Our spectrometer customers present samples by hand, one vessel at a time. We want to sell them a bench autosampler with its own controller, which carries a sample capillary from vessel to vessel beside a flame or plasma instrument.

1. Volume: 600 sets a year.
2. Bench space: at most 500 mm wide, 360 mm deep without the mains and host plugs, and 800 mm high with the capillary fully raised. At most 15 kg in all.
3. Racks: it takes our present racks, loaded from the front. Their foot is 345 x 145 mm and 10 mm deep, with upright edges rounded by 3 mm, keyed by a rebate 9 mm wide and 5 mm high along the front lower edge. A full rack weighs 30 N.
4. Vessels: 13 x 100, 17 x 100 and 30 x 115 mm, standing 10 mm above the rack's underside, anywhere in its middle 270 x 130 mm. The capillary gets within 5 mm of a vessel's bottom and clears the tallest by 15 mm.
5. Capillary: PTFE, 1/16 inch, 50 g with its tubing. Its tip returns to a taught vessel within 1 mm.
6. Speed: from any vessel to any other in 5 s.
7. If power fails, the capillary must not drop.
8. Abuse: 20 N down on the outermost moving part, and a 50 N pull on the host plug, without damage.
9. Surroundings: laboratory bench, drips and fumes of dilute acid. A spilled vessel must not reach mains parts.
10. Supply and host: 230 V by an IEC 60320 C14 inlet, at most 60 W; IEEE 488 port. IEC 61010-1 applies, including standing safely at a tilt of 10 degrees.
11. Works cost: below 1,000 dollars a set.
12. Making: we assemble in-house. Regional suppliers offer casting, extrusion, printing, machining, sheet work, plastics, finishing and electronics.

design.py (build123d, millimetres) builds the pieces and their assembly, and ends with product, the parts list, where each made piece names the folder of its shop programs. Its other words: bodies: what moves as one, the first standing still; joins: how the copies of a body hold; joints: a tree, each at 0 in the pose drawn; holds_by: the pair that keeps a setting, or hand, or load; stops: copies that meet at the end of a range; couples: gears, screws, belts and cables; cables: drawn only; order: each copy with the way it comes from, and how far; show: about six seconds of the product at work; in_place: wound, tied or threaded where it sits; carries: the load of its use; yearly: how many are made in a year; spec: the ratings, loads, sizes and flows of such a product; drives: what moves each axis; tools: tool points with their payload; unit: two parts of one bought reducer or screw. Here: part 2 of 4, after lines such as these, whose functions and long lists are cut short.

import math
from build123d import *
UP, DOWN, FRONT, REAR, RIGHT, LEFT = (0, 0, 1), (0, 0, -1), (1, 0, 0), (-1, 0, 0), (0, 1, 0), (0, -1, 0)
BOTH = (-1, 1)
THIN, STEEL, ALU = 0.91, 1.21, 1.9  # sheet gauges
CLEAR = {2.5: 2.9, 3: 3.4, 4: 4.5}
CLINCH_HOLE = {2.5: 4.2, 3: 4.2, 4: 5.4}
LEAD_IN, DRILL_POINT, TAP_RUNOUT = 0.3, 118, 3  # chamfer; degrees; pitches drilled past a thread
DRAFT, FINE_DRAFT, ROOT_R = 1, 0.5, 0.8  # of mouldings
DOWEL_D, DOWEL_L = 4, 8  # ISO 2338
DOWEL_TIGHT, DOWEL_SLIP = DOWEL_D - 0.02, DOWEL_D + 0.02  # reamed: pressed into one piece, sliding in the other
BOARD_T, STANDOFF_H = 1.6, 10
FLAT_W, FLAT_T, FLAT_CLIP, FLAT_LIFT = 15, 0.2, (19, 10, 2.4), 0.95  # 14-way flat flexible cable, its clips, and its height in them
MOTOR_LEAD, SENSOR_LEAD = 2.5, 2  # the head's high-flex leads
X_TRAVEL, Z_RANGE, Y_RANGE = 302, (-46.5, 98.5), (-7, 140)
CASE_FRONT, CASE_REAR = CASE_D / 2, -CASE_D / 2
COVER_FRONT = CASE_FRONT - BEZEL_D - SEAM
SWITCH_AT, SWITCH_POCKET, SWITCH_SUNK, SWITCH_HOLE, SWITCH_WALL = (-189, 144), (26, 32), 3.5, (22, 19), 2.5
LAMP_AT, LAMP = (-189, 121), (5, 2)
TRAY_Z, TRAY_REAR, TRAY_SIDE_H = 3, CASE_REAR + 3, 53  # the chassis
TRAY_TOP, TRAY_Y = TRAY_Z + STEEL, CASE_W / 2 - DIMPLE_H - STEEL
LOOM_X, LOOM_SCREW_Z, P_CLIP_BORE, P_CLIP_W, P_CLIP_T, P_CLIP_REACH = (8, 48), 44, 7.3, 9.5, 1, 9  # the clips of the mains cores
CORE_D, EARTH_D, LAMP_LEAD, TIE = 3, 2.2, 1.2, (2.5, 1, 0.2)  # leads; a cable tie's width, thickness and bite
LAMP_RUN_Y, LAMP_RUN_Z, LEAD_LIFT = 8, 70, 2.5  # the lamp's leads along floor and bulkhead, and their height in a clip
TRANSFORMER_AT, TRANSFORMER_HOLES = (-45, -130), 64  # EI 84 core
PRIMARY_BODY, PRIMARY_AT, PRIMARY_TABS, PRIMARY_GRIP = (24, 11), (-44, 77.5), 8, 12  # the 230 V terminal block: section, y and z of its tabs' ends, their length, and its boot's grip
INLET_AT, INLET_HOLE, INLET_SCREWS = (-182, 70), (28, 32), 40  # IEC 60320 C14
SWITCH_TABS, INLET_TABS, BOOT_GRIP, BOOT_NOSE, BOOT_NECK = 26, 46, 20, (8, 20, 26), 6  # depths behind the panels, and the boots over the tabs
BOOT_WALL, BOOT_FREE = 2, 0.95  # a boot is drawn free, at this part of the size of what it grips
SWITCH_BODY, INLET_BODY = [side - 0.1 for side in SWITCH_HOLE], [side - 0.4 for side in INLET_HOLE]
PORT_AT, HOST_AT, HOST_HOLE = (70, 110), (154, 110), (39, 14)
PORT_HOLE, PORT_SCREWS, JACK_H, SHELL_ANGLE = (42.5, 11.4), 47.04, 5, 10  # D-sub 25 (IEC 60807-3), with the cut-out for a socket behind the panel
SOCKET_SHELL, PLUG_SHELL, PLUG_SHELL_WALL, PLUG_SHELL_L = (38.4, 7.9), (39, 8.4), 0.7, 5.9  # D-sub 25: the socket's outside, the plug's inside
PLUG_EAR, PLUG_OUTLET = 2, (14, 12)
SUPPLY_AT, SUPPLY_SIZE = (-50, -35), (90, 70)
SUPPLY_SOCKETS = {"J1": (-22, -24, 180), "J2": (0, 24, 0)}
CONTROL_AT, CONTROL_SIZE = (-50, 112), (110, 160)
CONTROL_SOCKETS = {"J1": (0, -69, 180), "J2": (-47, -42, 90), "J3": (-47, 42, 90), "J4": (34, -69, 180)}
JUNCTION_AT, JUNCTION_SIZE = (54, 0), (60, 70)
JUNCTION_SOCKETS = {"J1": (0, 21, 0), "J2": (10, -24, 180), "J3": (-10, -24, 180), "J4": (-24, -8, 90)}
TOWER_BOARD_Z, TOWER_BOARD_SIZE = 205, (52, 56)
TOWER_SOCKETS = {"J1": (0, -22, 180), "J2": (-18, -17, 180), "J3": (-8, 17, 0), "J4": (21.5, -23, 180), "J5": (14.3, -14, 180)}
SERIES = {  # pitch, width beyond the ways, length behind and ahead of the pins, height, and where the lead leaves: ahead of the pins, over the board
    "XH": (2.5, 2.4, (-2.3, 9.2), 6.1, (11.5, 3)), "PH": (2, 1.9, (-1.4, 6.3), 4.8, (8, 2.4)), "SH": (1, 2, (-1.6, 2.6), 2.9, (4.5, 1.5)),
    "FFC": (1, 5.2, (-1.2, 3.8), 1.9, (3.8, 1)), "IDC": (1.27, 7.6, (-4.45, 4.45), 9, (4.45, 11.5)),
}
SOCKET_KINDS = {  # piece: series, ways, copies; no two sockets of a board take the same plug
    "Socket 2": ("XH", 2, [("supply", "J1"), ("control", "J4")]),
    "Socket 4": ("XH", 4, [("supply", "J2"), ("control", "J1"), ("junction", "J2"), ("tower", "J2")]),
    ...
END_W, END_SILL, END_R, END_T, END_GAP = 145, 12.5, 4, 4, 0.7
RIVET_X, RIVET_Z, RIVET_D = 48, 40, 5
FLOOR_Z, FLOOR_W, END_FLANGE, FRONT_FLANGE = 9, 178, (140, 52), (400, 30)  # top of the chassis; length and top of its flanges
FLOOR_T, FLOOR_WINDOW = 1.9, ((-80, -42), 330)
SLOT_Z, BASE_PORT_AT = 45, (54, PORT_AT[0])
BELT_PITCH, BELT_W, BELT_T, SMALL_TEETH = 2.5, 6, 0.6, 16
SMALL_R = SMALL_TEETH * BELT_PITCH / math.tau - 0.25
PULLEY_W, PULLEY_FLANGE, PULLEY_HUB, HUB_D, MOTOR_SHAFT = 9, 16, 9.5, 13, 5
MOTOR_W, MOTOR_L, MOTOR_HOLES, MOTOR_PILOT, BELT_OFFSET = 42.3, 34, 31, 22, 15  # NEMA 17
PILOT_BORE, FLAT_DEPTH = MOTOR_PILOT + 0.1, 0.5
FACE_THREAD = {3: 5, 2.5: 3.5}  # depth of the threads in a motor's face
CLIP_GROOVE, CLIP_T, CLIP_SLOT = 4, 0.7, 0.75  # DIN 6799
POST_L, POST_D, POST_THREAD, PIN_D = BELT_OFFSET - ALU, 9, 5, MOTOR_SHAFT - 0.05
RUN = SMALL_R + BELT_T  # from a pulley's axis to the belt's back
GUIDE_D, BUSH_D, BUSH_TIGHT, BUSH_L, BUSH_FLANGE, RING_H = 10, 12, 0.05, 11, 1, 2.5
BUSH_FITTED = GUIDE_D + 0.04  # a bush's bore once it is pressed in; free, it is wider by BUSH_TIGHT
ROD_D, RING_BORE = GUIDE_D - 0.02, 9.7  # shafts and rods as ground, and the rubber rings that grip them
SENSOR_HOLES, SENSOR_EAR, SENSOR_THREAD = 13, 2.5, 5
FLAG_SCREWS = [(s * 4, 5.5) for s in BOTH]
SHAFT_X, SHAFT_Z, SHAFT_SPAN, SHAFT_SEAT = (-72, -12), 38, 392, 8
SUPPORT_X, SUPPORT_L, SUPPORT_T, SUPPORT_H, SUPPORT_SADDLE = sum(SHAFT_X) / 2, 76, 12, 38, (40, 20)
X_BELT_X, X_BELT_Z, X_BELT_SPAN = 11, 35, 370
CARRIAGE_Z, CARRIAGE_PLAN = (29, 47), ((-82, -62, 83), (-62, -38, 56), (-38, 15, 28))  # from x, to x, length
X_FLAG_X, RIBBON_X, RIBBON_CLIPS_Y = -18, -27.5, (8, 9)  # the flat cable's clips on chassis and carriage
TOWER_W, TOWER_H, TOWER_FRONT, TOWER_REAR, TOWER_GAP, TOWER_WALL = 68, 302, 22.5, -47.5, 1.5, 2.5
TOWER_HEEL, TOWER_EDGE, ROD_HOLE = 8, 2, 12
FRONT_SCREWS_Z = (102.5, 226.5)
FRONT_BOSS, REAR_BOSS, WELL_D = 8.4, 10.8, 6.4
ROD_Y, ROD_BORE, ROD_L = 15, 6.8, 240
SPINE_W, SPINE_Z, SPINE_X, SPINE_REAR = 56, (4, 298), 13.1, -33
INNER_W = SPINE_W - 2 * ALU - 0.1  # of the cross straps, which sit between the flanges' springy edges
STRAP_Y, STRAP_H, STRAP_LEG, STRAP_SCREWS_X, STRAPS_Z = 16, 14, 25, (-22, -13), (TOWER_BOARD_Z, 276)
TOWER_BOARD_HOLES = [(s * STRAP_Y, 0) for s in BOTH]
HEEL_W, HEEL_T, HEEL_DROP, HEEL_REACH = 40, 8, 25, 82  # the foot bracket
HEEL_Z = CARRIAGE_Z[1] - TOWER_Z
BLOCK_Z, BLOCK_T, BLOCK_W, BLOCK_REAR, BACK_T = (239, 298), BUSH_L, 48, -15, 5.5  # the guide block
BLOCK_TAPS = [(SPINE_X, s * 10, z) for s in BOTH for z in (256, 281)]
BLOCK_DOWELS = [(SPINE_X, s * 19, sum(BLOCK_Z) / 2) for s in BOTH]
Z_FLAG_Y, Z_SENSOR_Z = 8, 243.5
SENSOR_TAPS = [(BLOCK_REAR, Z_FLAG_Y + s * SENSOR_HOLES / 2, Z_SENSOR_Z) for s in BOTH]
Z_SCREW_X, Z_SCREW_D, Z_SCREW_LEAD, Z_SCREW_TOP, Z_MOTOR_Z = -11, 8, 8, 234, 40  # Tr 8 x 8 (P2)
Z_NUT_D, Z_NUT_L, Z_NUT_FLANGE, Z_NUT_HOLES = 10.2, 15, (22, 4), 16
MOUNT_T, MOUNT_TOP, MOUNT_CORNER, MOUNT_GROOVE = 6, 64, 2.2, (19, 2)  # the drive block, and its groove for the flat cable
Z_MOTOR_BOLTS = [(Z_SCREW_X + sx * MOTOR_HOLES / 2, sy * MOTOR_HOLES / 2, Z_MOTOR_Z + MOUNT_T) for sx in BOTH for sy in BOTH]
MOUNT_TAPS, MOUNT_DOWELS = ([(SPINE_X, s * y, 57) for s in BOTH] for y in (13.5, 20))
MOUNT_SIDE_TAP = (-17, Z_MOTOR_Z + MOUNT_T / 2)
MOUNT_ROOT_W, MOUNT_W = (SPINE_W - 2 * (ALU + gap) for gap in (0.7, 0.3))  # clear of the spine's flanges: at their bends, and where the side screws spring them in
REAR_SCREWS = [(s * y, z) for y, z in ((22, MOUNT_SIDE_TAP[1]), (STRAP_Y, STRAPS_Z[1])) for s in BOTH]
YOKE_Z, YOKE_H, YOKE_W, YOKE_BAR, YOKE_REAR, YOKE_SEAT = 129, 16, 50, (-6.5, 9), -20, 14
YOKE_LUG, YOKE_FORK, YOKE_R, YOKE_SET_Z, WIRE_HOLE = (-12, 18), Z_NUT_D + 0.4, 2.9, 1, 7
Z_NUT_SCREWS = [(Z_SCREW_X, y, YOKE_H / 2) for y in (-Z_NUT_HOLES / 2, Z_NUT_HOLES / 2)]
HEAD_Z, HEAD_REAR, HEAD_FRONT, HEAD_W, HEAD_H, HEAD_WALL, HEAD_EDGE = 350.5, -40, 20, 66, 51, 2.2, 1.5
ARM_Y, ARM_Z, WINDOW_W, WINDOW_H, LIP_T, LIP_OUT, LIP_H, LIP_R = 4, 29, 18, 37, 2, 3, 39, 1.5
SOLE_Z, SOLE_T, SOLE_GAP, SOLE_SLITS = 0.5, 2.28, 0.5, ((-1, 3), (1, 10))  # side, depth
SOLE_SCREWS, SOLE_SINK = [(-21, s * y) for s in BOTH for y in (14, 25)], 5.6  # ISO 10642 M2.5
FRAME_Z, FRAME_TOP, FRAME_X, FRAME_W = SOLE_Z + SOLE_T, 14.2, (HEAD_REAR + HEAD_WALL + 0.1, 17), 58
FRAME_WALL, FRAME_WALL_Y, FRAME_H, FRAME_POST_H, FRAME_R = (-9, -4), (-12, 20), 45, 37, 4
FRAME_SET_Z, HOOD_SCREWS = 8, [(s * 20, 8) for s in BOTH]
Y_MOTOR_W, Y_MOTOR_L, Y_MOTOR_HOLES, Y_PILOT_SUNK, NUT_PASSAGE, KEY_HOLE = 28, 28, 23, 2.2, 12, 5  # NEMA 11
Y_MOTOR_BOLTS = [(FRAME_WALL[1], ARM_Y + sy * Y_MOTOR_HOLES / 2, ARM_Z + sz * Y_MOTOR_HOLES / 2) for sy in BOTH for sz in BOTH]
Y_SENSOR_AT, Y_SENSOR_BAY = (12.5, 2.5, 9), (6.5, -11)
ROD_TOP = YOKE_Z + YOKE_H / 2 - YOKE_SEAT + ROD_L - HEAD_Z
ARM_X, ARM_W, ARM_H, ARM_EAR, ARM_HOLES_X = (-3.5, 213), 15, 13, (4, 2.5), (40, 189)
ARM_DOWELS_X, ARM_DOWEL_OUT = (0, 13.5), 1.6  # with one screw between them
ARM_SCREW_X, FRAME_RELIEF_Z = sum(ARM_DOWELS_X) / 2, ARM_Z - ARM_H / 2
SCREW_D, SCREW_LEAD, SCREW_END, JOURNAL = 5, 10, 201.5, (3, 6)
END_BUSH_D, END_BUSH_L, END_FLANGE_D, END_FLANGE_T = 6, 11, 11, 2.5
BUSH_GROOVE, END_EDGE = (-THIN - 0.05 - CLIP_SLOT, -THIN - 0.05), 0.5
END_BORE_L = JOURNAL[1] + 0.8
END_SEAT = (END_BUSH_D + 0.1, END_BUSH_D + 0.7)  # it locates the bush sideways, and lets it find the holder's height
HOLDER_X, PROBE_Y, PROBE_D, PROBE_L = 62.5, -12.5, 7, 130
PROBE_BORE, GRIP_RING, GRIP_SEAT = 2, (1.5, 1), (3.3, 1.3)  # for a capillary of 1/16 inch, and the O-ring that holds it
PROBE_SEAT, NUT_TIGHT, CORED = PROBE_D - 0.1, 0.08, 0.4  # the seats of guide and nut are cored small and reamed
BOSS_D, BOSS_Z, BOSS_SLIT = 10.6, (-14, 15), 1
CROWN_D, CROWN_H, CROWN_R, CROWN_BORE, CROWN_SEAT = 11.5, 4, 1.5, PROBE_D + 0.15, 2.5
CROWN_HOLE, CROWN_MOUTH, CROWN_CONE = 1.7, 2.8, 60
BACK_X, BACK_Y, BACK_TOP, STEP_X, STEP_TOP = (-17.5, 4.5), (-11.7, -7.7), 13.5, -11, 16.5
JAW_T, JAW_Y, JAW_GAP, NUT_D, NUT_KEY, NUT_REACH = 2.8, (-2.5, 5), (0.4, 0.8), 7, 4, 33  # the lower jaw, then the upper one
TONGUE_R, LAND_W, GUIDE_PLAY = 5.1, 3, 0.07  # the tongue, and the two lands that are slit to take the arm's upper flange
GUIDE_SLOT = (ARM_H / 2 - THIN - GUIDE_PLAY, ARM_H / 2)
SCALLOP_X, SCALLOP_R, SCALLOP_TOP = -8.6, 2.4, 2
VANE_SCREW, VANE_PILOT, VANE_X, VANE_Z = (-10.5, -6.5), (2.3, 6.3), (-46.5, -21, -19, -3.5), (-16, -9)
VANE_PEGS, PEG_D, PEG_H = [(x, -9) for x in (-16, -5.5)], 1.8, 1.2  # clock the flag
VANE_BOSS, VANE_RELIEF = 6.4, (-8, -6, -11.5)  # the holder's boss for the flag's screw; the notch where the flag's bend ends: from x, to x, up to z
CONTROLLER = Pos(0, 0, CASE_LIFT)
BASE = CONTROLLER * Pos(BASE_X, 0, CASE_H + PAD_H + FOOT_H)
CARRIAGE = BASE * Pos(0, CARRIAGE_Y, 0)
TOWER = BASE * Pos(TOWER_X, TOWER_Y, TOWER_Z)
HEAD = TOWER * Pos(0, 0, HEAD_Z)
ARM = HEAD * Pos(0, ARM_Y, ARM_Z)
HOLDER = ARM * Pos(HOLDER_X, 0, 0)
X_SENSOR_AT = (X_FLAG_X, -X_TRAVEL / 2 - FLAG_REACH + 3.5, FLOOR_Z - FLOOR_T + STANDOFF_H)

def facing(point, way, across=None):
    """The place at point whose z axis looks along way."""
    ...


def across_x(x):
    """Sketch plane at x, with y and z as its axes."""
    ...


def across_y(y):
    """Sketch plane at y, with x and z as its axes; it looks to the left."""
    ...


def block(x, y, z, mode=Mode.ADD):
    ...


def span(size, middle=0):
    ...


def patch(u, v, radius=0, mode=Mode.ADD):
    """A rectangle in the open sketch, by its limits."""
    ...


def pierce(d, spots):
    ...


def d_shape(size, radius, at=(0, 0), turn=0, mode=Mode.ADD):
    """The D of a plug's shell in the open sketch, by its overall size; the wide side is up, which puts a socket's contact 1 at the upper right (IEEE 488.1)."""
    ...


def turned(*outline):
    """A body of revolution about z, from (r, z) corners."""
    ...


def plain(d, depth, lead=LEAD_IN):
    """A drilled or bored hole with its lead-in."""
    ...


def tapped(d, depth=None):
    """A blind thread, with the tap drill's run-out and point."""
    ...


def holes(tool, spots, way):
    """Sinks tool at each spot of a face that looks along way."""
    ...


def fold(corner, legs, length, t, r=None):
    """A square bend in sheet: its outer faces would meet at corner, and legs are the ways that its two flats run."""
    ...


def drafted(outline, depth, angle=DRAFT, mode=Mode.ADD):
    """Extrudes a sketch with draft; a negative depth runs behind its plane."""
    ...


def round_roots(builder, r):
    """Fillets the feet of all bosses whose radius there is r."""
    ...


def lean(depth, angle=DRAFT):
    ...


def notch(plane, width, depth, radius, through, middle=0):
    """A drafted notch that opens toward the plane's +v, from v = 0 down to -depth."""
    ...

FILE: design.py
def make_cross_strap():
    """Closes the spine's open side; one carries the board, one the rear cover."""
    bend = 2 * ALU
    with BuildPart() as strap:
        with BuildSketch(across_x(SPINE_REAR)):
            patch(span(INNER_W - 2 * bend), span(STRAP_H))
            pierce(CLINCH_HOLE[3], TOWER_BOARD_HOLES)
        extrude(amount=ALU)
        for s, inward in zip(BOTH, (RIGHT, LEFT)):
            fold((SPINE_REAR, s * INNER_W / 2, 0), (inward, FRONT), STRAP_H, ALU)
            with BuildSketch(across_y(s * INNER_W / 2)) as leg:
                patch((SPINE_REAR + bend, SPINE_REAR + STRAP_LEG), span(STRAP_H))
                fillet(leg.vertices().group_by(Axis.X)[-1], 2)
                pierce(CLINCH_HOLE[3], [(x, 0) for x in STRAP_SCREWS_X])
            extrude(amount=ALU, dir=inward)
    return strap.part


def make_guide_block():
    """Two decks on one back, so that both bushes of a lift rod sit in one reamed bore."""
    low, top = BLOCK_Z
    with BuildPart() as guide:
        block((BLOCK_REAR, SPINE_X), span(BLOCK_W), BLOCK_Z)
        block((BLOCK_REAR, SPINE_X - BACK_T), span(BLOCK_W), (low + BLOCK_T, top - BLOCK_T), Mode.SUBTRACT)
        holes(plain(BUSH_D, top - low), [(0, y, top) for y in span(2 * ROD_Y)], UP)
        holes(plain(BUSH_D, 1), [(0, y, low) for y in span(2 * ROD_Y)], DOWN)
        holes(plain(KEY_HOLE, top - low), [(x, y, top) for x, y, _ in Z_NUT_SCREWS], UP)  # for the driver, to the Z nut's screws
        holes(plain(3, BACK_T), BLOCK_TAPS, FRONT)
        holes(plain(DOWEL_TIGHT, BACK_T), BLOCK_DOWELS, FRONT)
        holes(tapped(2.5, SENSOR_THREAD), SENSOR_TAPS, REAR)
    return guide.part


def drive_block_plan():
    """Corners of the drive block's outline: it narrows toward the spine's bends."""
    side = [(SPINE_REAR, MOUNT_W / 2), (Z_SCREW_X, MOUNT_W / 2), (SPINE_X - MOUNT_CORNER, MOUNT_ROOT_W / 2), (SPINE_X, MOUNT_ROOT_W / 2 - MOUNT_CORNER)]
    return [*[(x, -y) for x, y in side], *side[::-1]]


def make_drive_block():
    """Shelf for the Z motor (NEMA 17 face), with a back that is dowelled to the spine's web; the dowels alone place it."""
    shelf = Z_MOTOR_Z + MOUNT_T
    with BuildPart() as mount:
        with BuildSketch(Plane.XY.offset(Z_MOTOR_Z)):
            Polygon(*drive_block_plan(), align=None)
        extrude(amount=MOUNT_TOP - Z_MOTOR_Z)
        block((SPINE_REAR, SPINE_X - BACK_T), span(MOUNT_W), (shelf, MOUNT_TOP), Mode.SUBTRACT)
        block((SPINE_X - MOUNT_GROOVE[1], SPINE_X), span(MOUNT_GROOVE[0]), (Z_MOTOR_Z, MOUNT_TOP), Mode.SUBTRACT)
        holes(plain(PILOT_BORE, MOUNT_T), [(Z_SCREW_X, 0, Z_MOTOR_Z)], DOWN)
        holes(plain(CLEAR[3], MOUNT_T), [(x, y, Z_MOTOR_Z) for x, y, _ in Z_MOTOR_BOLTS], DOWN)
        holes(plain(3, BACK_T), MOUNT_TAPS, FRONT)
        holes(plain(DOWEL_TIGHT, BACK_T), MOUNT_DOWELS, FRONT)
        holes(tapped(3), [(SPINE_REAR, y, z) for y, z in REAR_SCREWS[:2]], REAR)
        for s, out in zip(BOTH, (LEFT, RIGHT)):
            holes(tapped(3), [(MOUNT_SIDE_TAP[0], s * MOUNT_W / 2, MOUNT_SIDE_TAP[1])], out)
    return mount.part


def make_yoke():
    """Joins the lift rods' lower ends and takes the flag. Its fork rests on the flange of the Z nut, which centres itself before its screws are tightened."""
    top = YOKE_H / 2
    with BuildPart() as yoke:
        with BuildSketch() as plan:
            patch(YOKE_BAR, span(YOKE_W))
            patch((YOKE_REAR, 0), YOKE_LUG)
            fillet([v for v in plan.vertices() if abs(v.X - YOKE_BAR[0]) < 0.01 and abs(v.Y) < YOKE_W / 2 - 1], YOKE_R)
            with Locations((YOKE_REAR, 0)):
                SlotCenterToCenter(2 * (Z_SCREW_X - YOKE_REAR), YOKE_FORK, mode=Mode.SUBTRACT)
        extrude(amount=top, both=True)
        seats = [(0, y, top) for y in span(2 * ROD_Y)]
        holes(plain(GUIDE_D, YOKE_SEAT), seats, UP)
        holes(plain(WIRE_HOLE, YOKE_H), [(x, y, -top) for x, y, _ in seats], DOWN)
        for s, out in zip(BOTH, (LEFT, RIGHT)):
            holes(plain(4, YOKE_W / 2 - ROD_Y), [(0, s * YOKE_W / 2, YOKE_SET_Z)], out)
        holes(plain(CLEAR[3], YOKE_H), Z_NUT_SCREWS, UP)
        holes(tapped(3), [(YOKE_REAR, Z_FLAG_Y + v, u) for u, v in FLAG_SCREWS], REAR)
    return yoke.part


def make_lift_rod():
    """Ground tube; the head's leads climb through the left one."""
    with BuildPart() as rod:
        with BuildSketch():
            Circle(ROD_D / 2)
            Circle(ROD_BORE / 2, mode=Mode.SUBTRACT)
        extrude(amount=ROD_L)
        chamfer(rod.edges().filter_by(GeomType.CIRCLE).group_by(SortBy.RADIUS)[-1], LEAD_IN)
    return rod.part


def tower_body(face, wall=0):
    """A tower cover's outside, from the seam to x = face, or with wall the room inside it."""
    way = math.copysign(1, face)
    with BuildPart() as body:
        with BuildSketch(across_x(way * TOWER_GAP / 2)) as outline:
            patch(span(TOWER_W - 2 * wall), (wall, TOWER_H - wall))
        drafted(outline, face - way * (TOWER_GAP / 2 + wall))
        if face < 0:
            fillet(body.edges().group_by(Axis.X)[0].sort_by(Axis.Z)[0], TOWER_HEEL - wall)
        rim = body.faces().sort_by(Axis.X)[-1 if face < 0 else 0]
        sharp = [e for e in body.edges() if abs(e.center().X - rim.center().X) > 0.1 and not (face < 0 and abs(e.center().Y) < 1 and e.center().Z < 2 * TOWER_HEEL)]
        fillet(sharp, ROOT_R if wall else TOWER_EDGE)
    return body.part


def rod_notches():
    with BuildPart() as tool:
        with Locations(*[(0, y, TOWER_H) for y in span(2 * ROD_Y)]):
            Cylinder(ROD_HOLE / 2, 4 * TOWER_WALL)
    return tool.part


def bottom_notch():
    """Opens the front cover's underside, so that it lifts off past the spine."""
    return notch(Plane((TOWER_GAP / 2, 0, 0), x_dir=RIGHT, z_dir=UP), SPINE_W + 2, TOWER_FRONT - TOWER_WALL - TOWER_GAP / 2, 1, 2 * TOWER_WALL)


def make_front_cover():
    seat, inside = SPINE_X + ALU, TOWER_FRONT - TOWER_WALL
    with BuildPart() as cover:
        add(tower_body(TOWER_FRONT))
        add([tower_body(TOWER_FRONT, TOWER_WALL), rod_notches(), bottom_notch()], mode=Mode.SUBTRACT)
        with BuildSketch(across_x(inside)) as outline:
            with Locations(*[(0, z) for z in FRONT_SCREWS_Z]):
                Circle(FRONT_BOSS / 2)
        drafted(outline, seat - inside)
        round_roots(cover, FRONT_BOSS / 2)
        sunk = (6.72 - CLEAR[3]) / 2  # ISO 10642 M3
        holes(plain(CLEAR[3], TOWER_FRONT - seat, sunk), [(TOWER_FRONT, 0, z) for z in FRONT_SCREWS_Z], FRONT)
        with BuildSketch(across_x(TOWER_FRONT)) as outline:  # notch for the foot bracket and the flat cable
            patch(span(HEEL_W + 3), (-TOWER_WALL, HEEL_Z + HEEL_T + 4), 1.5)
        drafted(outline, -TOWER_WALL, mode=Mode.SUBTRACT)
    return cover.part


def screw_wells():
    """The counterbores in which the screws of the rear cover lie."""
    depth = SPINE_REAR - TOWER_REAR - TOWER_WALL
    well = turned((0, 0), (WELL_D / 2 + lean(depth), 0), (WELL_D / 2, -depth), (CLEAR[3] / 2, -depth), (CLEAR[3] / 2, -depth - TOWER_WALL), (0, -depth - TOWER_WALL))
    return [facing((TOWER_REAR, y, z), REAR) * well for y, z in REAR_SCREWS]


def make_rear_cover():
    inside = TOWER_REAR + TOWER_WALL
    with BuildPart() as cover:
        add(tower_body(TOWER_REAR))
        add([tower_body(TOWER_REAR, TOWER_WALL), rod_notches()], mode=Mode.SUBTRACT)
        with BuildSketch(across_x(inside)) as outline:
            with Locations(*REAR_SCREWS):
                Circle(REAR_BOSS / 2)
        drafted(outline, SPINE_REAR - inside)
        round_roots(cover, REAR_BOSS / 2)
        add(screw_wells(), mode=Mode.SUBTRACT)
    return cover.part


# Head and arm

def make_head_plate():
    edge = HEAD_WALL + SOLE_GAP
    with BuildPart() as plate:
        with BuildSketch(Plane.XY.offset(SOLE_Z)):
            patch((HEAD_REAR + edge, HEAD_FRONT - edge), span(HEAD_W - 2 * edge), 1)
            patch((0, HEAD_FRONT), span(WINDOW_W - 2 * SOLE_GAP, ARM_Y))
            pierce(GUIDE_D + 0.4, [(0, y) for y in span(2 * ROD_Y)])
            for s, depth in SOLE_SLITS:
                patch(span(2.4, -13), (s * (HEAD_W / 2 - edge - depth), s * HEAD_W), mode=Mode.SUBTRACT)
        extrude(amount=SOLE_T)
        holes(plain(CLEAR[2.5], SOLE_T, (SOLE_SINK - CLEAR[2.5]) / 2), [(x, y, SOLE_Z) for x, y in SOLE_SCREWS], DOWN)
    return plate.part


def make_head_frame():
    """Sits on both rods; its wall takes the Y motor (NEMA 11 face), its post the arm on two dowels."""
    web = ARM_Y + ARM_W / 2
    with BuildPart() as frame:
        block(FRAME_X, span(FRAME_W), (FRAME_Z, FRAME_TOP))
        block(FRAME_WALL, FRAME_WALL_Y, (FRAME_TOP, FRAME_H))
        with BuildSketch(Plane.XY.offset(FRAME_TOP)) as post:
            patch(FRAME_WALL, FRAME_WALL_Y)
            patch((FRAME_WALL[0], FRAME_X[1]), (web, FRAME_WALL_Y[1]))
            fillet(post.vertices().sort_by_distance((FRAME_WALL[1], web))[0], FRAME_R)
        extrude(amount=FRAME_POST_H - FRAME_TOP)
        with BuildSketch(across_y(web)):  # the corner is cleared for the arm's root
            patch((FRAME_WALL[1], FRAME_WALL[1] + 2 * FRAME_R), (FRAME_RELIEF_Z, FRAME_H))
            with Locations((FRAME_WALL[1] + FRAME_R, FRAME_RELIEF_Z)):
                Circle(FRAME_R)
        extrude(amount=FRAME_R, mode=Mode.SUBTRACT)
        with BuildSketch(Plane.XY.offset(Y_SENSOR_AT[2])):
            patch((Y_SENSOR_BAY[0], 2 * FRAME_X[1]), (Y_SENSOR_BAY[1], web), FRAME_R)
        extrude(amount=FRAME_TOP - Y_SENSOR_AT[2], mode=Mode.SUBTRACT)
        rods = [(0, y, FRAME_Z) for y in span(2 * ROD_Y)]
        holes(plain(GUIDE_D, ROD_TOP - FRAME_Z), rods, DOWN)
        holes(plain(WIRE_HOLE, FRAME_TOP - FRAME_Z), [(0, -ROD_Y, FRAME_TOP)], UP)
        holes(tapped(2.5), [(x, y, FRAME_Z) for x, y in SOLE_SCREWS], DOWN)
        holes(plain(2.5, Y_SENSOR_AT[2] - FRAME_Z), [(Y_SENSOR_AT[0], y, FRAME_Z) for y in span(SENSOR_HOLES, Y_SENSOR_AT[1])], DOWN)
        holes(plain(PILOT_BORE, Y_PILOT_SUNK, 0), [(FRAME_WALL[0], ARM_Y, ARM_Z)], REAR)
        holes(plain(NUT_PASSAGE, FRAME_WALL[1] - FRAME_WALL[0] + FRAME_R, 0), [(FRAME_WALL[0], ARM_Y, ARM_Z)], REAR)
        holes(plain(CLEAR[2.5], FRAME_WALL[1] - FRAME_WALL[0], 0), Y_MOTOR_BOLTS, FRONT)
        holes(plain(KEY_HOLE, FRAME_X[1] - FRAME_WALL[1]), [(FRAME_X[1], *Y_MOTOR_BOLTS[2][1:])], FRONT)
        holes(tapped(3), [(FRAME_X[0], y, z) for y, z in HOOD_SCREWS], REAR)
        for s, out in zip(BOTH, (LEFT, RIGHT)):
            holes(plain(4, FRAME_W / 2 - ROD_Y), [(0, s * FRAME_W / 2, FRAME_SET_Z)], out)
        holes(plain(4, FRAME_WALL_Y[1] - web), [(ARM_SCREW_X, FRAME_WALL_Y[1], ARM_Z)], RIGHT)
        holes(plain(DOWEL_TIGHT, FRAME_WALL_Y[1] - web), [(x, FRAME_WALL_Y[1], ARM_Z) for x in ARM_DOWELS_X], RIGHT)
    return frame.part


def head_body(wall=0):
    """The head cover's outside, or with wall the room inside it."""
    with BuildPart() as body:
        with BuildSketch() as outline:
            patch((HEAD_REAR + wall, HEAD_FRONT - wall), span(HEAD_W - 2 * wall))
        drafted(outline, HEAD_H - wall, FINE_DRAFT)
        fillet([e for e in body.edges() if e.center().Z > 1], ROOT_R if wall else HEAD_EDGE)
    return body.part


def head_window():
    return notch(Plane((HEAD_FRONT, ARM_Y, 0), x_dir=LEFT, z_dir=FRONT), WINDOW_W, WINDOW_H, 0.5, LIP_OUT + 1)


def head_shell():
    """The head cover as it leaves the mould, with a lip on each side of the arm's window."""
    with BuildPart() as cover:
        add(head_body())
        with BuildSketch() as outline:
            for s in BOTH:
                patch((HEAD_FRONT - HEAD_WALL, HEAD_FRONT + LIP_OUT), (ARM_Y + s * (WINDOW_W / 2 - 1), ARM_Y + s * (WINDOW_W / 2 + LIP_T)))
        drafted(outline, LIP_H, FINE_DRAFT)
        fillet([e for e in cover.edges().filter_by(Axis.Y) if e.center().X > HEAD_FRONT + 1], LIP_R)
        roots = [e for e in cover.edges() if abs(e.center().X - HEAD_FRONT) < 0.5 and abs(abs(e.center().Y - ARM_Y) - WINDOW_W / 2 - LIP_T) < 0.5 and e.length > LIP_H / 2]
        fillet(roots, ROOT_R)
        add([head_body(HEAD_WALL), head_window()], mode=Mode.SUBTRACT)
    return cover.part


def make_head_cover():
    with BuildPart() as cover:
        add(head_shell())
        holes(plain(CLEAR[3], 2 * HEAD_WALL, 0), [(HEAD_REAR, y, z) for y, z in HOOD_SCREWS], REAR)
    return cover.part


def arm_channel():
    """The arm as it leaves the die."""
    bend, web, (root, tip) = 2 * THIN, ARM_W / 2, ARM_X
    end, neck = tip - bend, ARM_H - 2 * bend - 1
    with BuildPart() as arm:
        with BuildSketch(across_y(web)):
            patch((root, end), span(ARM_H - 2 * bend))
            pierce(3, [(x, 0) for x in ARM_HOLES_X])
            pierce(CLEAR[4], [(ARM_SCREW_X, 0)])
        extrude(amount=THIN)
        for s, inward in zip(BOTH, (UP, DOWN)):
            fold(((root + end) / 2, web, s * ARM_H / 2), (inward, LEFT), end - root, THIN)
            with BuildSketch(Plane.XY.offset(s * ARM_H / 2)) as flange:
                patch((root, end), (-web, web - bend))
                patch((end - ARM_EAR[0], end), (-web - ARM_EAR[1], -web))
                fillet(flange.vertices().group_by(Axis.Y)[0], 1)
            extrude(amount=THIN, dir=inward)
        fold((tip, web, 0), (REAR, LEFT), neck, THIN)
        with BuildSketch(across_x(tip)):
            patch((0, web - bend), span(neck))
            patch((1 - web, web - bend - 1), span(ARM_H - 2), 1)
            SlotOverall(END_SEAT[1], END_SEAT[0], rotation=90, mode=Mode.SUBTRACT)
        extrude(amount=-THIN)
    return arm.part


def make_arm():
    """Stainless channel, open to the left; the tab at its tip takes the lead screw's end bush, and two reamed holes at its root the dowels."""
    with BuildPart() as arm:
        add(arm_channel())
        holes(plain(DOWEL_SLIP, THIN, 0), [(x, ARM_W / 2, 0) for x in ARM_DOWELS_X], RIGHT)
    return arm.part

def make_end_bush():
    """Plain bearing for the lead screw's journal; an E-clip behind the arm's tab holds it."""
    r, root, rim, (near, far) = END_BUSH_D / 2, CLIP_GROOVE / 2, END_FLANGE_D / 2, BUSH_GROOVE
    with BuildPart() as bush:
        with BuildSketch(Plane.XZ):
            Polygon((0, END_FLANGE_T), (0, -END_BUSH_L), (r - LEAD_IN, -END_BUSH_L), (r, LEAD_IN - END_BUSH_L), (r, near), (root, near), (root, far), (r, far),
                    (r, 0), (rim, 0), (rim, END_FLANGE_T - END_EDGE), (rim - END_EDGE, END_FLANGE_T), align=None)
        revolve(axis=Axis.Z)
        r, depth = JOURNAL[0] / 2, END_BORE_L
        holes(turned((0, 0), (r + LEAD_IN, 0), (r, -LEAD_IN), (r, -depth), (0, -depth - r / math.tan(math.radians(DRILL_POINT / 2)))), [(0, 0, -END_BUSH_L)], DOWN)
    return bush.part


def nut_seat():
    """Keyhole that takes the lead screw's nut and keeps it from turning, as cored."""
    with BuildPart() as tool:
        with BuildSketch(across_x(BACK_X[0])) as outline:
            Circle((NUT_D - CORED) / 2)
            patch((BACK_Y[1], 0), span(NUT_KEY + 2 * lean(-BACK_X[0], FINE_DRAFT)))
        drafted(outline, -BACK_X[0], FINE_DRAFT)
    return tool.part


def scallop():
    """Flute in the holder's back, beside the boss."""
    with BuildPart() as tool:
        with Locations((SCALLOP_X, BACK_Y[0] - 0.3, SCALLOP_TOP)):
            Cylinder(SCALLOP_R, SCALLOP_TOP - BOSS_Z[0] + 1, align=(Align.CENTER, Align.CENTER, Align.MAX))
        fillet(tool.edges().group_by(Axis.Z)[-1], SCALLOP_R - 0.4)
    return tool.part


def probe_core():
    """The probe's bore as cored: two tapered pins that meet in the middle of the boss."""
    (low, top), r = BOSS_Z, (PROBE_SEAT - CORED) / 2
    return Pos(0, PROBE_Y) * turned((0, low), (r, low), (r - lean((top - low) / 2, FINE_DRAFT), (low + top) / 2), (r, top), (0, top))


def holder_moulding():
    """The holder as it leaves the mould. Tongue and jaws stand clear of the arm, but for a land at each end of the tongue; the slit boss grips the probe guide."""
    under, over, low = -ARM_H / 2 - JAW_GAP[0], ARM_H / 2 + JAW_GAP[1], BOSS_Z[0]
    jaws = (BACK_X[0] + 0.2, BACK_X[1] - 0.2)
    with BuildPart() as holder:
        for x, top in ((BACK_X, BACK_TOP), ((STEP_X, -BOSS_D / 2 - 0.6), STEP_TOP)):
            with BuildSketch(across_y(BACK_Y[0])) as outline:
                patch(x, (low, top))
            drafted(outline, BACK_Y[0] - BACK_Y[1])
        with BuildSketch(across_y(BACK_Y[1])) as outline:
            patch(jaws, (under - JAW_T, under))
            patch(span(VANE_BOSS, VANE_SCREW[0]), (low + 0.1, under - 1))
            for rib in ((over + 1, BACK_TOP - 0.2), (low + 0.2, under - 1)):
                patch((jaws[1] - 2.5, jaws[1] - 0.1), rib)
        drafted(outline, BACK_Y[1] - JAW_Y[0], FINE_DRAFT)
        fillet([e for e in holder.edges().filter_by(Axis.X) if e.center().Y > JAW_Y[0] - 0.01 and e.center().X > 0 and abs(e.center().Z) > BACK_TOP - 1], 3.2)
        with BuildSketch(across_y(BACK_Y[1])) as outline:
            patch(jaws, (over, over + JAW_T))
        drafted(outline, BACK_Y[1] - JAW_Y[1], FINE_DRAFT)
        with BuildSketch(across_x(BACK_X[0])) as tongue:
            rise = lean(TONGUE_R - BACK_Y[1], FINE_DRAFT)
            Polygon((BACK_Y[1], -TONGUE_R), (TONGUE_R, rise - TONGUE_R), (TONGUE_R, TONGUE_R - rise), (BACK_Y[1], TONGUE_R), align=None)
            fillet(tongue.vertices().group_by(Axis.X)[-1], TONGUE_R - 0.5)
        extrude(tongue.sketch, amount=-BACK_X[0], dir=FRONT)
        with Locations((0, PROBE_Y, sum(BOSS_Z) / 2)):
            Cylinder(BOSS_D / 2, BOSS_Z[1] - low)
        for flange in ((under, -TONGUE_R), (TONGUE_R, over)):
            block(span(BOSS_D), (BACK_Y[1], 0), flange, Mode.SUBTRACT)
        with BuildSketch(across_y(BACK_Y[1])) as outline:
            for land in ((jaws[0], jaws[0] + LAND_W), (-LAND_W - 0.2, -0.2)):
                patch(land, (0, over + JAW_T / 2))
        drafted(outline, BACK_Y[1] - JAW_Y[1], FINE_DRAFT)
        block(span(BOSS_SLIT), (PROBE_Y - BOSS_D, PROBE_Y), BOSS_Z, Mode.SUBTRACT)
        with Locations(*[(x, y, low + 0.1) for x, y in VANE_PEGS]):
            Cylinder(PEG_D / 2, PEG_H + 0.1, align=(Align.CENTER, Align.CENTER, Align.MAX))
        add([nut_seat(), scallop(), probe_core()], mode=Mode.SUBTRACT)
        holes(plain(*VANE_PILOT, 0), [(*VANE_SCREW, low)], DOWN)
    return holder.part


def make_probe_holder():
    """It hangs on the arm's upper flange, whose whole width runs in a sawn slot, so that it can roll by 0.3 degrees only. The lead screw keeps it in the channel."""
    with BuildPart() as holder:
        add(holder_moulding())
        block(BACK_X, (BACK_Y[1], ARM_W / 2), GUIDE_SLOT, Mode.SUBTRACT)
        holes(plain(PROBE_SEAT, BOSS_Z[1] - BOSS_Z[0]), [(0, PROBE_Y, BOSS_Z[1])], UP)
        holes(plain(NUT_D, -BACK_X[0]), [(BACK_X[0], 0, 0)], REAR)
    return holder.part


def make_y_flag():
    """Points back through the head's window into the Y home sensor; two pegs clock it."""
    tip, step, root, front = VANE_X
    blade, under = Y_SENSOR_AT[1] - ARM_Y, BOSS_Z[0] - THIN
    with BuildPart() as flag:
        with BuildSketch(Plane.XY.offset(under)) as foot:
            patch((root, front), (BACK_Y[0] + 0.7, blade - 1.5 * THIN))
            patch((VANE_RELIEF[0], front), (blade - 2.5, blade), mode=Mode.SUBTRACT)
            fillet(foot.vertices().group_by(Axis.Y)[0], 1.5)
            pierce(3.2, [VANE_SCREW])
            pierce(PEG_D + 0.1, VANE_PEGS)
        extrude(amount=THIN)
        fold(((root + VANE_RELIEF[0]) / 2, blade + THIN / 2, under), (LEFT, UP), VANE_RELIEF[0] - root, THIN)
        with BuildSketch(across_y(blade)):
            patch((tip, front), (under + 2 * THIN, VANE_Z[1]))
            patch((tip, step), VANE_Z)
            patch(VANE_RELIEF[:2], (under, VANE_RELIEF[2]), 0.9, Mode.SUBTRACT)
        extrude(amount=THIN / 2, both=True)
    return flag.part


def make_probe_guide():
    """The sample capillary is pushed down through it; an O-ring in its upper end keeps the depth."""
    with BuildPart() as guide:
        with BuildSketch():
            Circle(PROBE_D / 2)
            Circle(PROBE_BORE / 2, mode=Mode.SUBTRACT)
        extrude(amount=-PROBE_L)
        chamfer(guide.edges().group_by(Axis.Z)[0].sort_by(SortBy.RADIUS)[-1], END_EDGE)
        holes(plain(*GRIP_SEAT, 0), [(0, 0, 0)], UP)
    return guide.part


def make_guide_cap():
    """Glued on the guide; it shuts the O-ring in, and its cone leads a PTFE capillary of 1/16 inch into it."""
    cone = (CROWN_MOUTH - CROWN_HOLE) / 2 / math.tan(math.radians(CROWN_CONE / 2))
    with BuildPart() as cap:
        Cylinder(CROWN_D / 2, CROWN_H, align=(Align.CENTER, Align.CENTER, Align.MIN))
        fillet(cap.edges().group_by(Axis.Z)[-1], CROWN_R)
        holes(plain(CROWN_BORE, CROWN_SEAT), [(0, 0, 0)], DOWN)
        holes(turned((0, 0), (CROWN_MOUTH / 2, 0), (CROWN_HOLE / 2, -cone), (CROWN_HOLE / 2, -CROWN_H), (0, -CROWN_H)), [(0, 0, CROWN_H)], UP)
    return cap.part


# Bought parts

def screw(standard, d, length):
    """Head on z = 0, shank down; the head of a countersunk or set screw ends at z = 0."""
    r, lead = d / 2, 0.12 * d
    shank = [(r, lead - length), (r - lead, -length), (0, -length)]
    head = {
        "ISO4762": [(0, d), (0.8 * d, d), (0.9 * d, 0.9 * d), (0.9 * d, 0), (r, 0)],
        "ISO7380": [(0, 0.55 * d), (0.4 * d, 0.55 * d), (0.72 * d, 0.38 * d), (0.94 * d, 0.08 * d), (0.94 * d, 0), (r, 0)],
        "ISO10642": [(0, 0), (1.12 * d, 0), (r, -0.62 * d)],
        "ISO4026": [(0, 0), (r, 0)],
        "ISO1580": [(0, 0.6 * d), (0.8 * d, 0.6 * d), (d, 0.4 * d), (d, 0), (r, 0)],
        "TAPPING": [(0, 0.83 * d), (0.62 * d, 0.83 * d), (0.94 * d, 0.48 * d), (0.94 * d, 0), (r, 0)],
    }[standard]
    with BuildPart() as part:
        add(turned(*head, *([(r, 0.8 * d - length), (0.1 * d, -length), (0, -length)] if standard == "TAPPING" else shank)))
        with BuildSketch(Plane.XY.offset(head[0][1])):
            if standard == "ISO1580":
                Rectangle(2 * d, 0.3 * d)
            elif standard == "TAPPING":
                Rectangle(d, 0.25 * d)
                Rectangle(0.25 * d, d)
            else:
                RegularPolygon((0.25 if standard == "ISO4026" else 0.4 if standard == "ISO4762" else 0.32) * d, 6, major_radius=False)
        extrude(amount=-0.35 * d, mode=Mode.SUBTRACT)
    return part.part


def sleeve(bore, outside, z0, z1):
    return turned((bore / 2, z0), (outside / 2, z0), (outside / 2, z1), (bore / 2, z1))


def clinch_nut(d):
    body, high = {3: (6.3, 1.5), 4: (7.9, 2)}[d]
    return turned((d / 2, -0.9), (CLINCH_HOLE[d] / 2, -0.9), (CLINCH_HOLE[d] / 2, 0), (body / 2, 0), (body / 2, high), (d / 2, high))


def hexagon(flats, height, d, depth=0, stud=0):
    """Nut, spacer or jack post: tapped through or to depth, with a stud below if asked."""
    with BuildPart() as part:
        with BuildSketch():
            RegularPolygon(flats / 2, 6, major_radius=False, rotation=90)
        extrude(amount=height)
        holes(plain(d, depth or height, 0), [(0, 0, height)], UP)
        if stud:
            Cylinder(d / 2, stud, align=(Align.CENTER, Align.CENTER, Align.MAX))
    return part.part


def dowel():
    r, lead = DOWEL_D / 2, 0.4
    return turned((0, 0), (r - lead, 0), (r, lead), (r, DOWEL_L - lead), (r - lead, DOWEL_L), (0, DOWEL_L))


def e_clip():
    with BuildPart() as clip:
        add(sleeve(CLIP_GROOVE, 9, 0, CLIP_T))
        block((0, 5), span(3.3), (0, CLIP_T), Mode.SUBTRACT)
    return clip.part


def stator(width, length, screws, d):
    """Face on z = 0, body below, socket on the +x side."""
    with BuildPart() as motor:
        for z, high, corner in ((0, 0.25, 0.07), (0.25, 0.5, 0.14), (0.75, 0.25, 0.07)):
            with BuildSketch(Plane.XY.offset(-z * length)) as plate:
                Rectangle(width, width)
                chamfer(plate.vertices(), corner * width)
            extrude(amount=-high * length)
        add(sleeve(MOTOR_SHAFT + 0.1, MOTOR_PILOT, 0, 2))
        block((width / 2, width / 2 + 5), span(12), (-length, 6 - length))
        add(turned((0, 0), (MOTOR_SHAFT / 2 + 0.05, 0), (MOTOR_SHAFT / 2 + 0.05, -6), (0.28 * width, -6), (0.28 * width, 6 - length), (MOTOR_SHAFT / 2 + 0.05, 6 - length),
                   (MOTOR_SHAFT / 2 + 0.05, 1 - length), (0, 1 - length)), mode=Mode.SUBTRACT)
        holes(plain(d, FACE_THREAD[d], 0), [(x, y, 0) for x in span(screws) for y in span(screws)], UP)
    return motor.part


def rotor(width, length, *shaft):
    r, drum = MOTOR_SHAFT / 2, 0.28 * width - 0.2
    return turned((0, 1.5 - length), (r, 1.5 - length), (r, 6.1 - length), (drum, 6.1 - length), (drum, -6.1), (r, -6.1), *shaft)


def flatted_rotor():
    with BuildPart() as part:
        end = BELT_OFFSET + 4
        add(rotor(MOTOR_W, MOTOR_L, (MOTOR_SHAFT / 2, end - LEAD_IN), (MOTOR_SHAFT / 2 - LEAD_IN, end), (0, end)))
        block((MOTOR_SHAFT / 2 - FLAT_DEPTH, MOTOR_SHAFT), span(MOTOR_SHAFT), (4, end), Mode.SUBTRACT)
    return part.part


def lead_screw():
    """The Y motor's rotor, whose shaft is the screw: a stop collar for the nut, the thread, and the journal at its tip. The thread is drawn smooth."""
    stop, journal, tip = HOLDER_X + Y_RANGE[0] - NUT_REACH, JOURNAL[0] - 0.05, SCREW_END + JOURNAL[1]
    steps = ((SCREW_D, stop - 6), (NUT_D, stop - 6), (NUT_D, stop), (SCREW_D, stop), (SCREW_D, SCREW_END), (journal, SCREW_END), (journal, tip), (0, tip))
    return rotor(Y_MOTOR_W, Y_MOTOR_L, *[(d / 2, x - FRAME_WALL[0]) for d, x in steps])


def z_rotor():
    """The Z motor's rotor, whose shaft is the screw. The thread is drawn smooth."""
    r, top = Z_SCREW_D / 2, Z_SCREW_TOP - Z_MOTOR_Z
    return rotor(MOTOR_W, MOTOR_L, (MOTOR_SHAFT / 2, 3), (r, 3), (r, top - 1), (r - 1, top), (0, top))


def z_nut():
    """Its flange lies under z = 0, with two flats and two tapped holes."""
    d, high = Z_NUT_FLANGE
    with BuildPart() as nut:
        with BuildSketch():
            Circle(d / 2)
            Rectangle(Z_NUT_D + 0.2, d, mode=Mode.INTERSECT)
            pierce(Z_SCREW_D, [(0, 0)])
            pierce(3, [(0, y) for y in span(Z_NUT_HOLES)])
        extrude(amount=-high)
        add(sleeve(Z_SCREW_D, Z_NUT_D, 0, Z_NUT_L - high))
    return nut.part


def pulley(hub=True):
    """The belt's middle is at z = 0; the hub lies below it, with a set screw on +x. An idler has none."""
    half = PULLEY_W / 2
    with BuildPart() as wheel:
        with BuildSketch():
            Circle(SMALL_R)
            with PolarLocations(SMALL_R, SMALL_TEETH):
                Rectangle(1.6, 1.3, mode=Mode.SUBTRACT)
        extrude(amount=half - 0.8, both=True)
        if hub:
            add(sleeve(MOTOR_SHAFT, HUB_D, -PULLEY_HUB, 0.8 - half))
            holes(plain(3, HUB_D / 2, 0), [(HUB_D / 2, 0, 2.5 - PULLEY_HUB)], FRONT)
        add([sleeve(MOTOR_SHAFT, PULLEY_FLANGE, s * half, s * (half - 0.8)) for s in BOTH])
        holes(plain(MOTOR_SHAFT, PULLEY_HUB + half, 0), [(0, 0, half)], UP)
    return wheel.part


def belt(centres):
    """Round two like wheels, at the origin and at centres along x. The belt is toothed; only its back is drawn."""
    with BuildPart() as loop:
        with BuildSketch():
            with Locations((centres / 2, 0)):
                SlotCenterToCenter(centres, 2 * RUN)
                SlotCenterToCenter(centres, 2 * SMALL_R, mode=Mode.SUBTRACT)
        extrude(amount=BELT_W / 2, both=True)
    return loop.part


def guide_shaft():
    length = SHAFT_SPAN + 2 * SHAFT_SEAT
    r = ROD_D / 2
    return turned((2, 0), (r - LEAD_IN, 0), (r, LEAD_IN), (r, length - LEAD_IN), (r - LEAD_IN, length), (2, length), (2, length - 10), (0, length - 10), (0, 10), (2, 10))


def bush():
    """Drawn free. Its seat closes outside and bore alike, which leaves 0.06 of play on a shaft."""
    bore, r = (BUSH_FITTED + BUSH_TIGHT) / 2, (BUSH_D + BUSH_TIGHT) / 2
    return turned((bore, BUSH_FLANGE - LEAD_IN), (bore + LEAD_IN, BUSH_FLANGE), (7.5, BUSH_FLANGE), (7.5, 0), (r, 0), (r, 0.8 - BUSH_L), (r - LEAD_IN, -BUSH_L),
                  (bore + LEAD_IN, -BUSH_L), (bore, LEAD_IN - BUSH_L))


def sensor():
    """Slotted light barrier; the flag passes along x, and the beam is 8.5 over the foot."""
    with BuildPart() as part:
        with BuildSketch():
            SlotCenterToCenter(SENSOR_HOLES, 4.6, rotation=90)
            pierce(2.7, [(0, y) for y in span(SENSOR_HOLES)])
        extrude(amount=SENSOR_EAR)
        block(span(6), span(8.2), (0, 11))
        block(span(6), span(3), (3.5, 11), Mode.SUBTRACT)
    return part.part


def lead_nut():
    """Keyed nut with a barbed shank, and the sprung second half that takes up backlash."""
    with BuildPart() as nut:
        x, r = BACK_X[0], (NUT_D + NUT_TIGHT) / 2
        barbs = [corner for z in (-1, -5, -9) for corner in ((r - 0.3, z), (r, z - 2), (r, z - 4))]
        add(turned((SCREW_D / 2, -1), *barbs, (r - 0.3, -13), (r, -15), (r, x), (4.3, x), (4.3, x - 2), (3.2, x - 2), (3.2, -26), (3.8, -26), (3.8, -NUT_REACH), (SCREW_D / 2, -NUT_REACH)))
        block((SCREW_D / 2, 5.5), span(NUT_KEY), (x, -1))
    return nut.part


def nut_coil():
    with BuildPart() as coil:
        with BuildLine() as path:
            Helix(1.2, 3, 4.05)
        with BuildSketch(Plane(path.line @ 0, z_dir=path.line % 0)):
            Circle(0.25)
        sweep(path=path.line, is_frenet=True)
    return coil.part


def snap_rivet():
    """Domed head; the split shank's barbs catch behind the chassis."""
    r, grip = RIVET_D / 2, END_T + FLOOR_T
    with BuildPart() as rivet:
        with BuildSketch(Plane.XZ):
            with BuildLine():
                ThreePointArc((0, 3.2), (3.4, 2.2), (5.5, 0))
                Polyline((5.5, 0), (r, 0), (r, -grip), (r + 0.4, -grip), (r - 0.6, -grip - 3), (0, -grip - 3), (0, 3.2))
            make_face()
        revolve(axis=Axis.Z)
        block(span(1.8), span(8), (-grip - 3, -0.5), Mode.SUBTRACT)
    return rivet.part


def grommet():
    """Slit rubber sleeve that lines the wire hole and the end of the rod, and grips the leads; the slit is drawn shut."""
    r, bore = WIRE_HOLE / 2 + 0.1, (MOTOR_LEAD + SENSOR_LEAD) / 2
    return turned((bore, 1), (4.5, 1), (4.5, 0), (r, 0), (r, -5), (r - 0.5, -6), (bore, -6))


def lead_clip():
    """Adhesive clip; two leads pass along y, one over the other."""
    with BuildPart() as clip:
        block((-2.6, 7.4), span(10), (0, 1))
        block(span(5.2), span(5), (1, 7))
        block(span(MOTOR_LEAD), span(5), (1.4, 1.4 + MOTOR_LEAD + SENSOR_LEAD), Mode.SUBTRACT)
        block((-2.6, 0), span(5), (1.4, 2.6), Mode.SUBTRACT)
    return clip.part


def flat_clip():
    """Adhesive clip, open toward +x; a flat cable passes along y."""
    width, length, high = FLAT_CLIP
    with BuildPart() as clip:
        block(span(width), span(length), (0, high))
        block((-FLAT_W / 2 - 0.5, width / 2), span(length), span(FLAT_T, FLAT_LIFT), Mode.SUBTRACT)
    return clip.part


def transformer():
    with BuildPart() as part:
        block(span(84), span(43), (2, 72))
        with BuildSketch(across_x(0)):
            patch(span(72), (10, 64), 12)
        extrude(amount=26, both=True)
        with BuildSketch():
            RectangleRounded(84, TRANSFORMER_HOLES + 12, 3)
            pierce(4.8, [(x, y) for x in span(TRANSFORMER_HOLES) for y in span(TRANSFORMER_HOLES)])
        extrude(amount=2)
        block(span(40), (21.5, 33), (62, 76))
        (width, height), (end, level) = PRIMARY_BODY, PRIMARY_AT
        block(span(width), (end + PRIMARY_TABS, -15), span(height, level))
        for x in span(width / 2):
            block(span(0.8, x), (end, end + PRIMARY_TABS), span(6.3, level))
    return part.part


def inlet():
    """Filtered C14 inlet with fuse drawer; flange on z = 0, body below."""
    w, h = INLET_HOLE
    with BuildPart() as part:
        with BuildSketch():
            RectangleRounded(INLET_SCREWS + 9, h + 3, 4)
            pierce(CLEAR[3], [(x, 0) for x in span(INLET_SCREWS)])
        extrude(amount=3)
        with BuildSketch():
            RectangleRounded(*INLET_BODY, 1.2)
        extrude(amount=-38)
        block(span(24), (-2, 14), (-14, 3), Mode.SUBTRACT)
        block(span(22), (-13, -5), (2, 3), Mode.SUBTRACT)
        for x, y in ((-7, 4), (7, 4), (0, 8)):
            block(span(2, x), span(4, y), (-14, -1))
            block(span(0.8, x), span(6.3, y), (-INLET_TABS, -38))
    return part.part


def switch_case():
    """Two-pole snap-in rocker switch; its rim lies on z = 0."""
    w, h = SWITCH_HOLE
    with BuildPart() as case:
        block(span(w + 3), span(h + 3), (0, 1))
        block(*map(span, SWITCH_BODY), (-18, 0))
        for s in BOTH:
            block(span(8), (s * (h / 2 - 1), s * (h / 2 + 0.5)), (-SWITCH_WALL - 1.5, -SWITCH_WALL))
            for y in (-5, 5):
                block(span(6.3, s * 5), span(0.8, y), (-SWITCH_TABS, -18))
        block(span(w - 1.6), span(h - 3), (-6, 1), Mode.SUBTRACT)
    return case.part


def boot(body, grip=BOOT_GRIP):
    """Soft insulating boot, stretched over a mains part's body; the tabs end at z = 0, and the cores leave by its neck below them."""
    (shoulder, nose, end), (width, height) = BOOT_NOSE, (BOOT_FREE * side for side in body)
    with BuildPart() as part:
        for wall, mode in ((BOOT_WALL, Mode.ADD), (0, Mode.SUBTRACT)):
            for z, w, h in ((grip, width, height), (-shoulder, width, height), (-nose, BOOT_NECK, BOOT_NECK), (-end, BOOT_NECK, BOOT_NECK)):
                with BuildSketch(Plane.XY.offset(z)):
                    Rectangle(w + 2 * wall, h + 2 * wall)
            loft(ruled=True, mode=mode)
    return part.part


def cable_tie():
    """Drawn tight round a boot's neck, which it squeezes onto the cores."""
    (width, t, bite), neck = TIE, BOOT_NECK + 2 * BOOT_WALL
    inside, level = neck - 2 * bite, -sum(BOOT_NOSE[1:]) / 2
    with BuildPart() as tie:
        with BuildSketch(Plane.XY.offset(level)):
            RectangleRounded(inside + 2 * t, inside + 2 * t, t)
            Rectangle(inside, inside, mode=Mode.SUBTRACT)
        extrude(amount=width / 2, both=True)
        block(span(4.5), (inside / 2 + t, inside / 2 + t + 3), span(4.5, level))
    return tie.part


def p_clip():
    """Its two leaves lie on z = 0 under the screw; the cores pass along y."""
    r = P_CLIP_BORE / 2 + P_CLIP_T
    with BuildPart() as clip:
        with BuildSketch(Plane.XZ):
            patch((-P_CLIP_W / 2, P_CLIP_REACH), (0, 2 * P_CLIP_T))
            with Locations((P_CLIP_REACH, r)):
                Circle(r)
            pierce(P_CLIP_BORE, [(P_CLIP_REACH, r)])
        extrude(amount=P_CLIP_W / 2, both=True)
        holes(plain(CLEAR[3], 2 * P_CLIP_T, 0), [(0, 0, 0)], DOWN)
    return clip.part


def switch_rocker():
    with BuildPart() as rocker:
        with BuildSketch(Plane.YZ):
            with BuildLine():
                Polyline((-7.3, 1), (-7, -3), (0, -5), (7.3, -1), (6, 4.5))
                ThreePointArc((6, 4.5), (0, 2), (-7.3, 1))
            make_face()
        extrude(amount=SWITCH_HOLE[0] / 2 - 0.85, both=True)
    return rocker.part


def lamp():
    with BuildPart() as part:
        block(span(LAMP[0]), span(LAMP[1]), (-7, 0))
        for x in span(2.54):
            block(span(0.5, x), span(0.5), (-16, -7))
    return part.part


def panel_socket(screws, d, width, height):
    """Its flange lies behind the panel at z = 0, with a bush of thread d at each end; width and height are its shell's."""
    with BuildPart() as part:
        with BuildSketch():
            RectangleRounded(screws + 2 * d, height + 4.5, 1)
        extrude(amount=-4)
        with BuildSketch():
            d_shape((width, height), 2.5)
        extrude(amount=6)
        block(span(40), span(10), (-12, -4))
        holes(plain(d, 4, 0), [(x, 0, 0) for x in span(screws)], UP)
    return part.part


def link_plug():
    """D-sub 25 with a low hood; its ears lie on the jack posts at z = 0, and the cable leaves along +y."""
    with BuildPart() as plug:
        with BuildSketch():
            RectangleRounded(PORT_SCREWS + 7, 12.5, 1)
            pierce(3.2, [(x, 0) for x in span(PORT_SCREWS)])
        extrude(amount=PLUG_EAR)
        with BuildSketch():
            RectangleRounded(40, 16, 2)
        extrude(amount=17)
        with BuildSketch():
            d_shape([side + 2 * PLUG_SHELL_WALL for side in PLUG_SHELL], 2.6 + PLUG_SHELL_WALL)
            d_shape(PLUG_SHELL, 2.6, mode=Mode.SUBTRACT)
        extrude(amount=-PLUG_SHELL_L)
        with BuildSketch(across_y(0)):
            with Locations((0, PLUG_OUTLET[1])):
                Circle(4.5)
        extrude(amount=-PLUG_OUTLET[0])
    return plug.part


def socket(kind):
    """A board's socket with its keyed plug, or with the lock that takes a flat cable's bare end; the leads leave along +y."""
    series, ways, _ = SOCKET_KINDS[kind]
    pitch, more, length, high, (out, level) = SERIES[series]
    with BuildPart() as part:
        block(span(ways * pitch + more), length, (0, high))
        if series == "IDC":
            block(span(ways * pitch + more - 3), length, (high, level + 2))
            block(span(4), (3.5, out), (2, high - 1), Mode.SUBTRACT)
        elif series != "FFC":
            block(span(ways * pitch), (length[1], out), span(high - 1, level))
            block(span(1.2), (length[1] / 3, out), (high - 1, high + 0.3))
    return part.part


def earth_tag():
    with BuildPart() as tag:
        with BuildSketch():
            Circle(4)
            patch((0, 14), span(4))
            pierce(4.3, [(0, 0)])
        extrude(amount=0.8)
        block((7, 14), span(4), (0.8, 3.5))
    return tag.part


# Places

REAR_PANEL = CONTROLLER * facing((TRAY_REAR, 0, 0), REAR, LEFT)  # its x runs to the left, its y up
SWITCH = CONTROLLER * facing((CASE_FRONT - SWITCH_SUNK, *SWITCH_AT), FRONT, RIGHT)
INLET = REAR_PANEL * Pos(-INLET_AT[0], INLET_AT[1])
BOOTS = [SWITCH * Pos(0, 0, -SWITCH_TABS), INLET * Pos(0, 0, -INLET_TABS), CONTROLLER * Pos(*TRANSFORMER_AT, TRAY_TOP) * facing((0, *PRIMARY_AT), RIGHT, FRONT)]
LOOM_POSTS = [CONTROLLER * facing((x, -TRAY_Y, LOOM_SCREW_Z), RIGHT, UP) for x in LOOM_X]
LEAD_CLIPS = [*[CONTROLLER * facing((x, y, TRAY_TOP), UP, LEFT) for x, y in ((-77, INLET_AT[0]), (50, LAMP_RUN_Y))],  # for the earth lead, then the lamp's leads
              *[CONTROLLER * facing((COVER_FRONT - STEEL, y, z), REAR, across) for y, z, across in ((-20, LAMP_RUN_Z, DOWN), (-150, LAMP_RUN_Z, DOWN), (LAMP_AT[0], 100, RIGHT))]]
PORT, HOST = (REAR_PANEL * Pos(-y, z) for y, z in (PORT_AT, HOST_AT))
BASE_PORT = BASE * facing((*BASE_PORT_AT, FLOOR_Z - FLOOR_T), DOWN, LEFT)
PLUGS = [PORT * Pos(0, 0, JACK_H), BASE_PORT * Pos(0, 0, JACK_H)]
SUPPLY, CONTROL = (CONTROLLER * Pos(*at, TRAY_Z + STANDOFF_H) for at in (SUPPLY_AT, CONTROL_AT))
JUNCTION = BASE * Pos(*JUNCTION_AT, FLOOR_Z - FLOOR_T + STANDOFF_H)
TOWER_BOARD = TOWER * facing((SPINE_REAR, 0, TOWER_BOARD_Z), REAR, LEFT)
SOCKETS = {(name, ref): place * Pos(x, y, BOARD_T) * Rot(0, 0, turn)
           for name, place, spots in (("supply", SUPPLY, SUPPLY_SOCKETS), ("control", CONTROL, CONTROL_SOCKETS), ("junction", JUNCTION, JUNCTION_SOCKETS), ("tower", TOWER_BOARD, TOWER_SOCKETS))
           for ref, (x, y, turn) in spots.items()}
SUPPORTS = [BASE * Pos(SUPPORT_X, s * SHAFT_SPAN / 2, FLOOR_Z) * Rot(0, 0, 90 - s * 90) for s in BOTH]
X_MOTOR = BASE * facing((X_BELT_X + BELT_OFFSET, -X_BELT_SPAN / 2, X_BELT_Z), REAR, RIGHT)
Z_MOTOR = TOWER * facing((Z_SCREW_X, 0, Z_MOTOR_Z), UP, REAR)
Y_MOTOR = ARM * facing((FRAME_WALL[0], 0, 0), FRONT, LEFT)
POST = BASE * facing((X_BELT_X + POST_L, X_BELT_SPAN / 2, X_BELT_Z), REAR, DOWN)
PULLEY = X_MOTOR * Pos(0, 0, BELT_OFFSET)
STRAP_NUTS = [*[facing((SPINE_REAR + ALU, s * STRAP_Y, 0), FRONT) for s in BOTH], *[facing((x, s * (INNER_W / 2 - ALU), 0), (0, -s, 0)) for s in BOTH for x in STRAP_SCREWS_X]]
YOKE = TOWER * Pos(0, 0, YOKE_Z)
GROMMETS = [YOKE * facing((0, -ROD_Y, -YOKE_H / 2), DOWN), HEAD * Pos(0, -ROD_Y, FRAME_TOP)]
CLAMP = CARRIAGE * Pos(X_BELT_X, 0, X_BELT_Z + SMALL_R)

FLAGS = [CARRIAGE * facing((X_FLAG_X, 0, CARRIAGE_Z[0]), DOWN, LEFT), YOKE * facing((YOKE_REAR, Z_FLAG_Y, 0), REAR, UP)]
SENSORS = [BASE * facing(X_SENSOR_AT, UP, RIGHT), TOWER * facing((BLOCK_REAR, Z_FLAG_Y, Z_SENSOR_Z), REAR, DOWN), HEAD * facing(Y_SENSOR_AT, UP, REAR)]
ARM_TIP = ARM * facing((ARM_X[1], 0, 0), FRONT, RIGHT)
PROBE = HOLDER * Pos(0, PROBE_Y, BOSS_Z[1] + CROWN_SEAT)
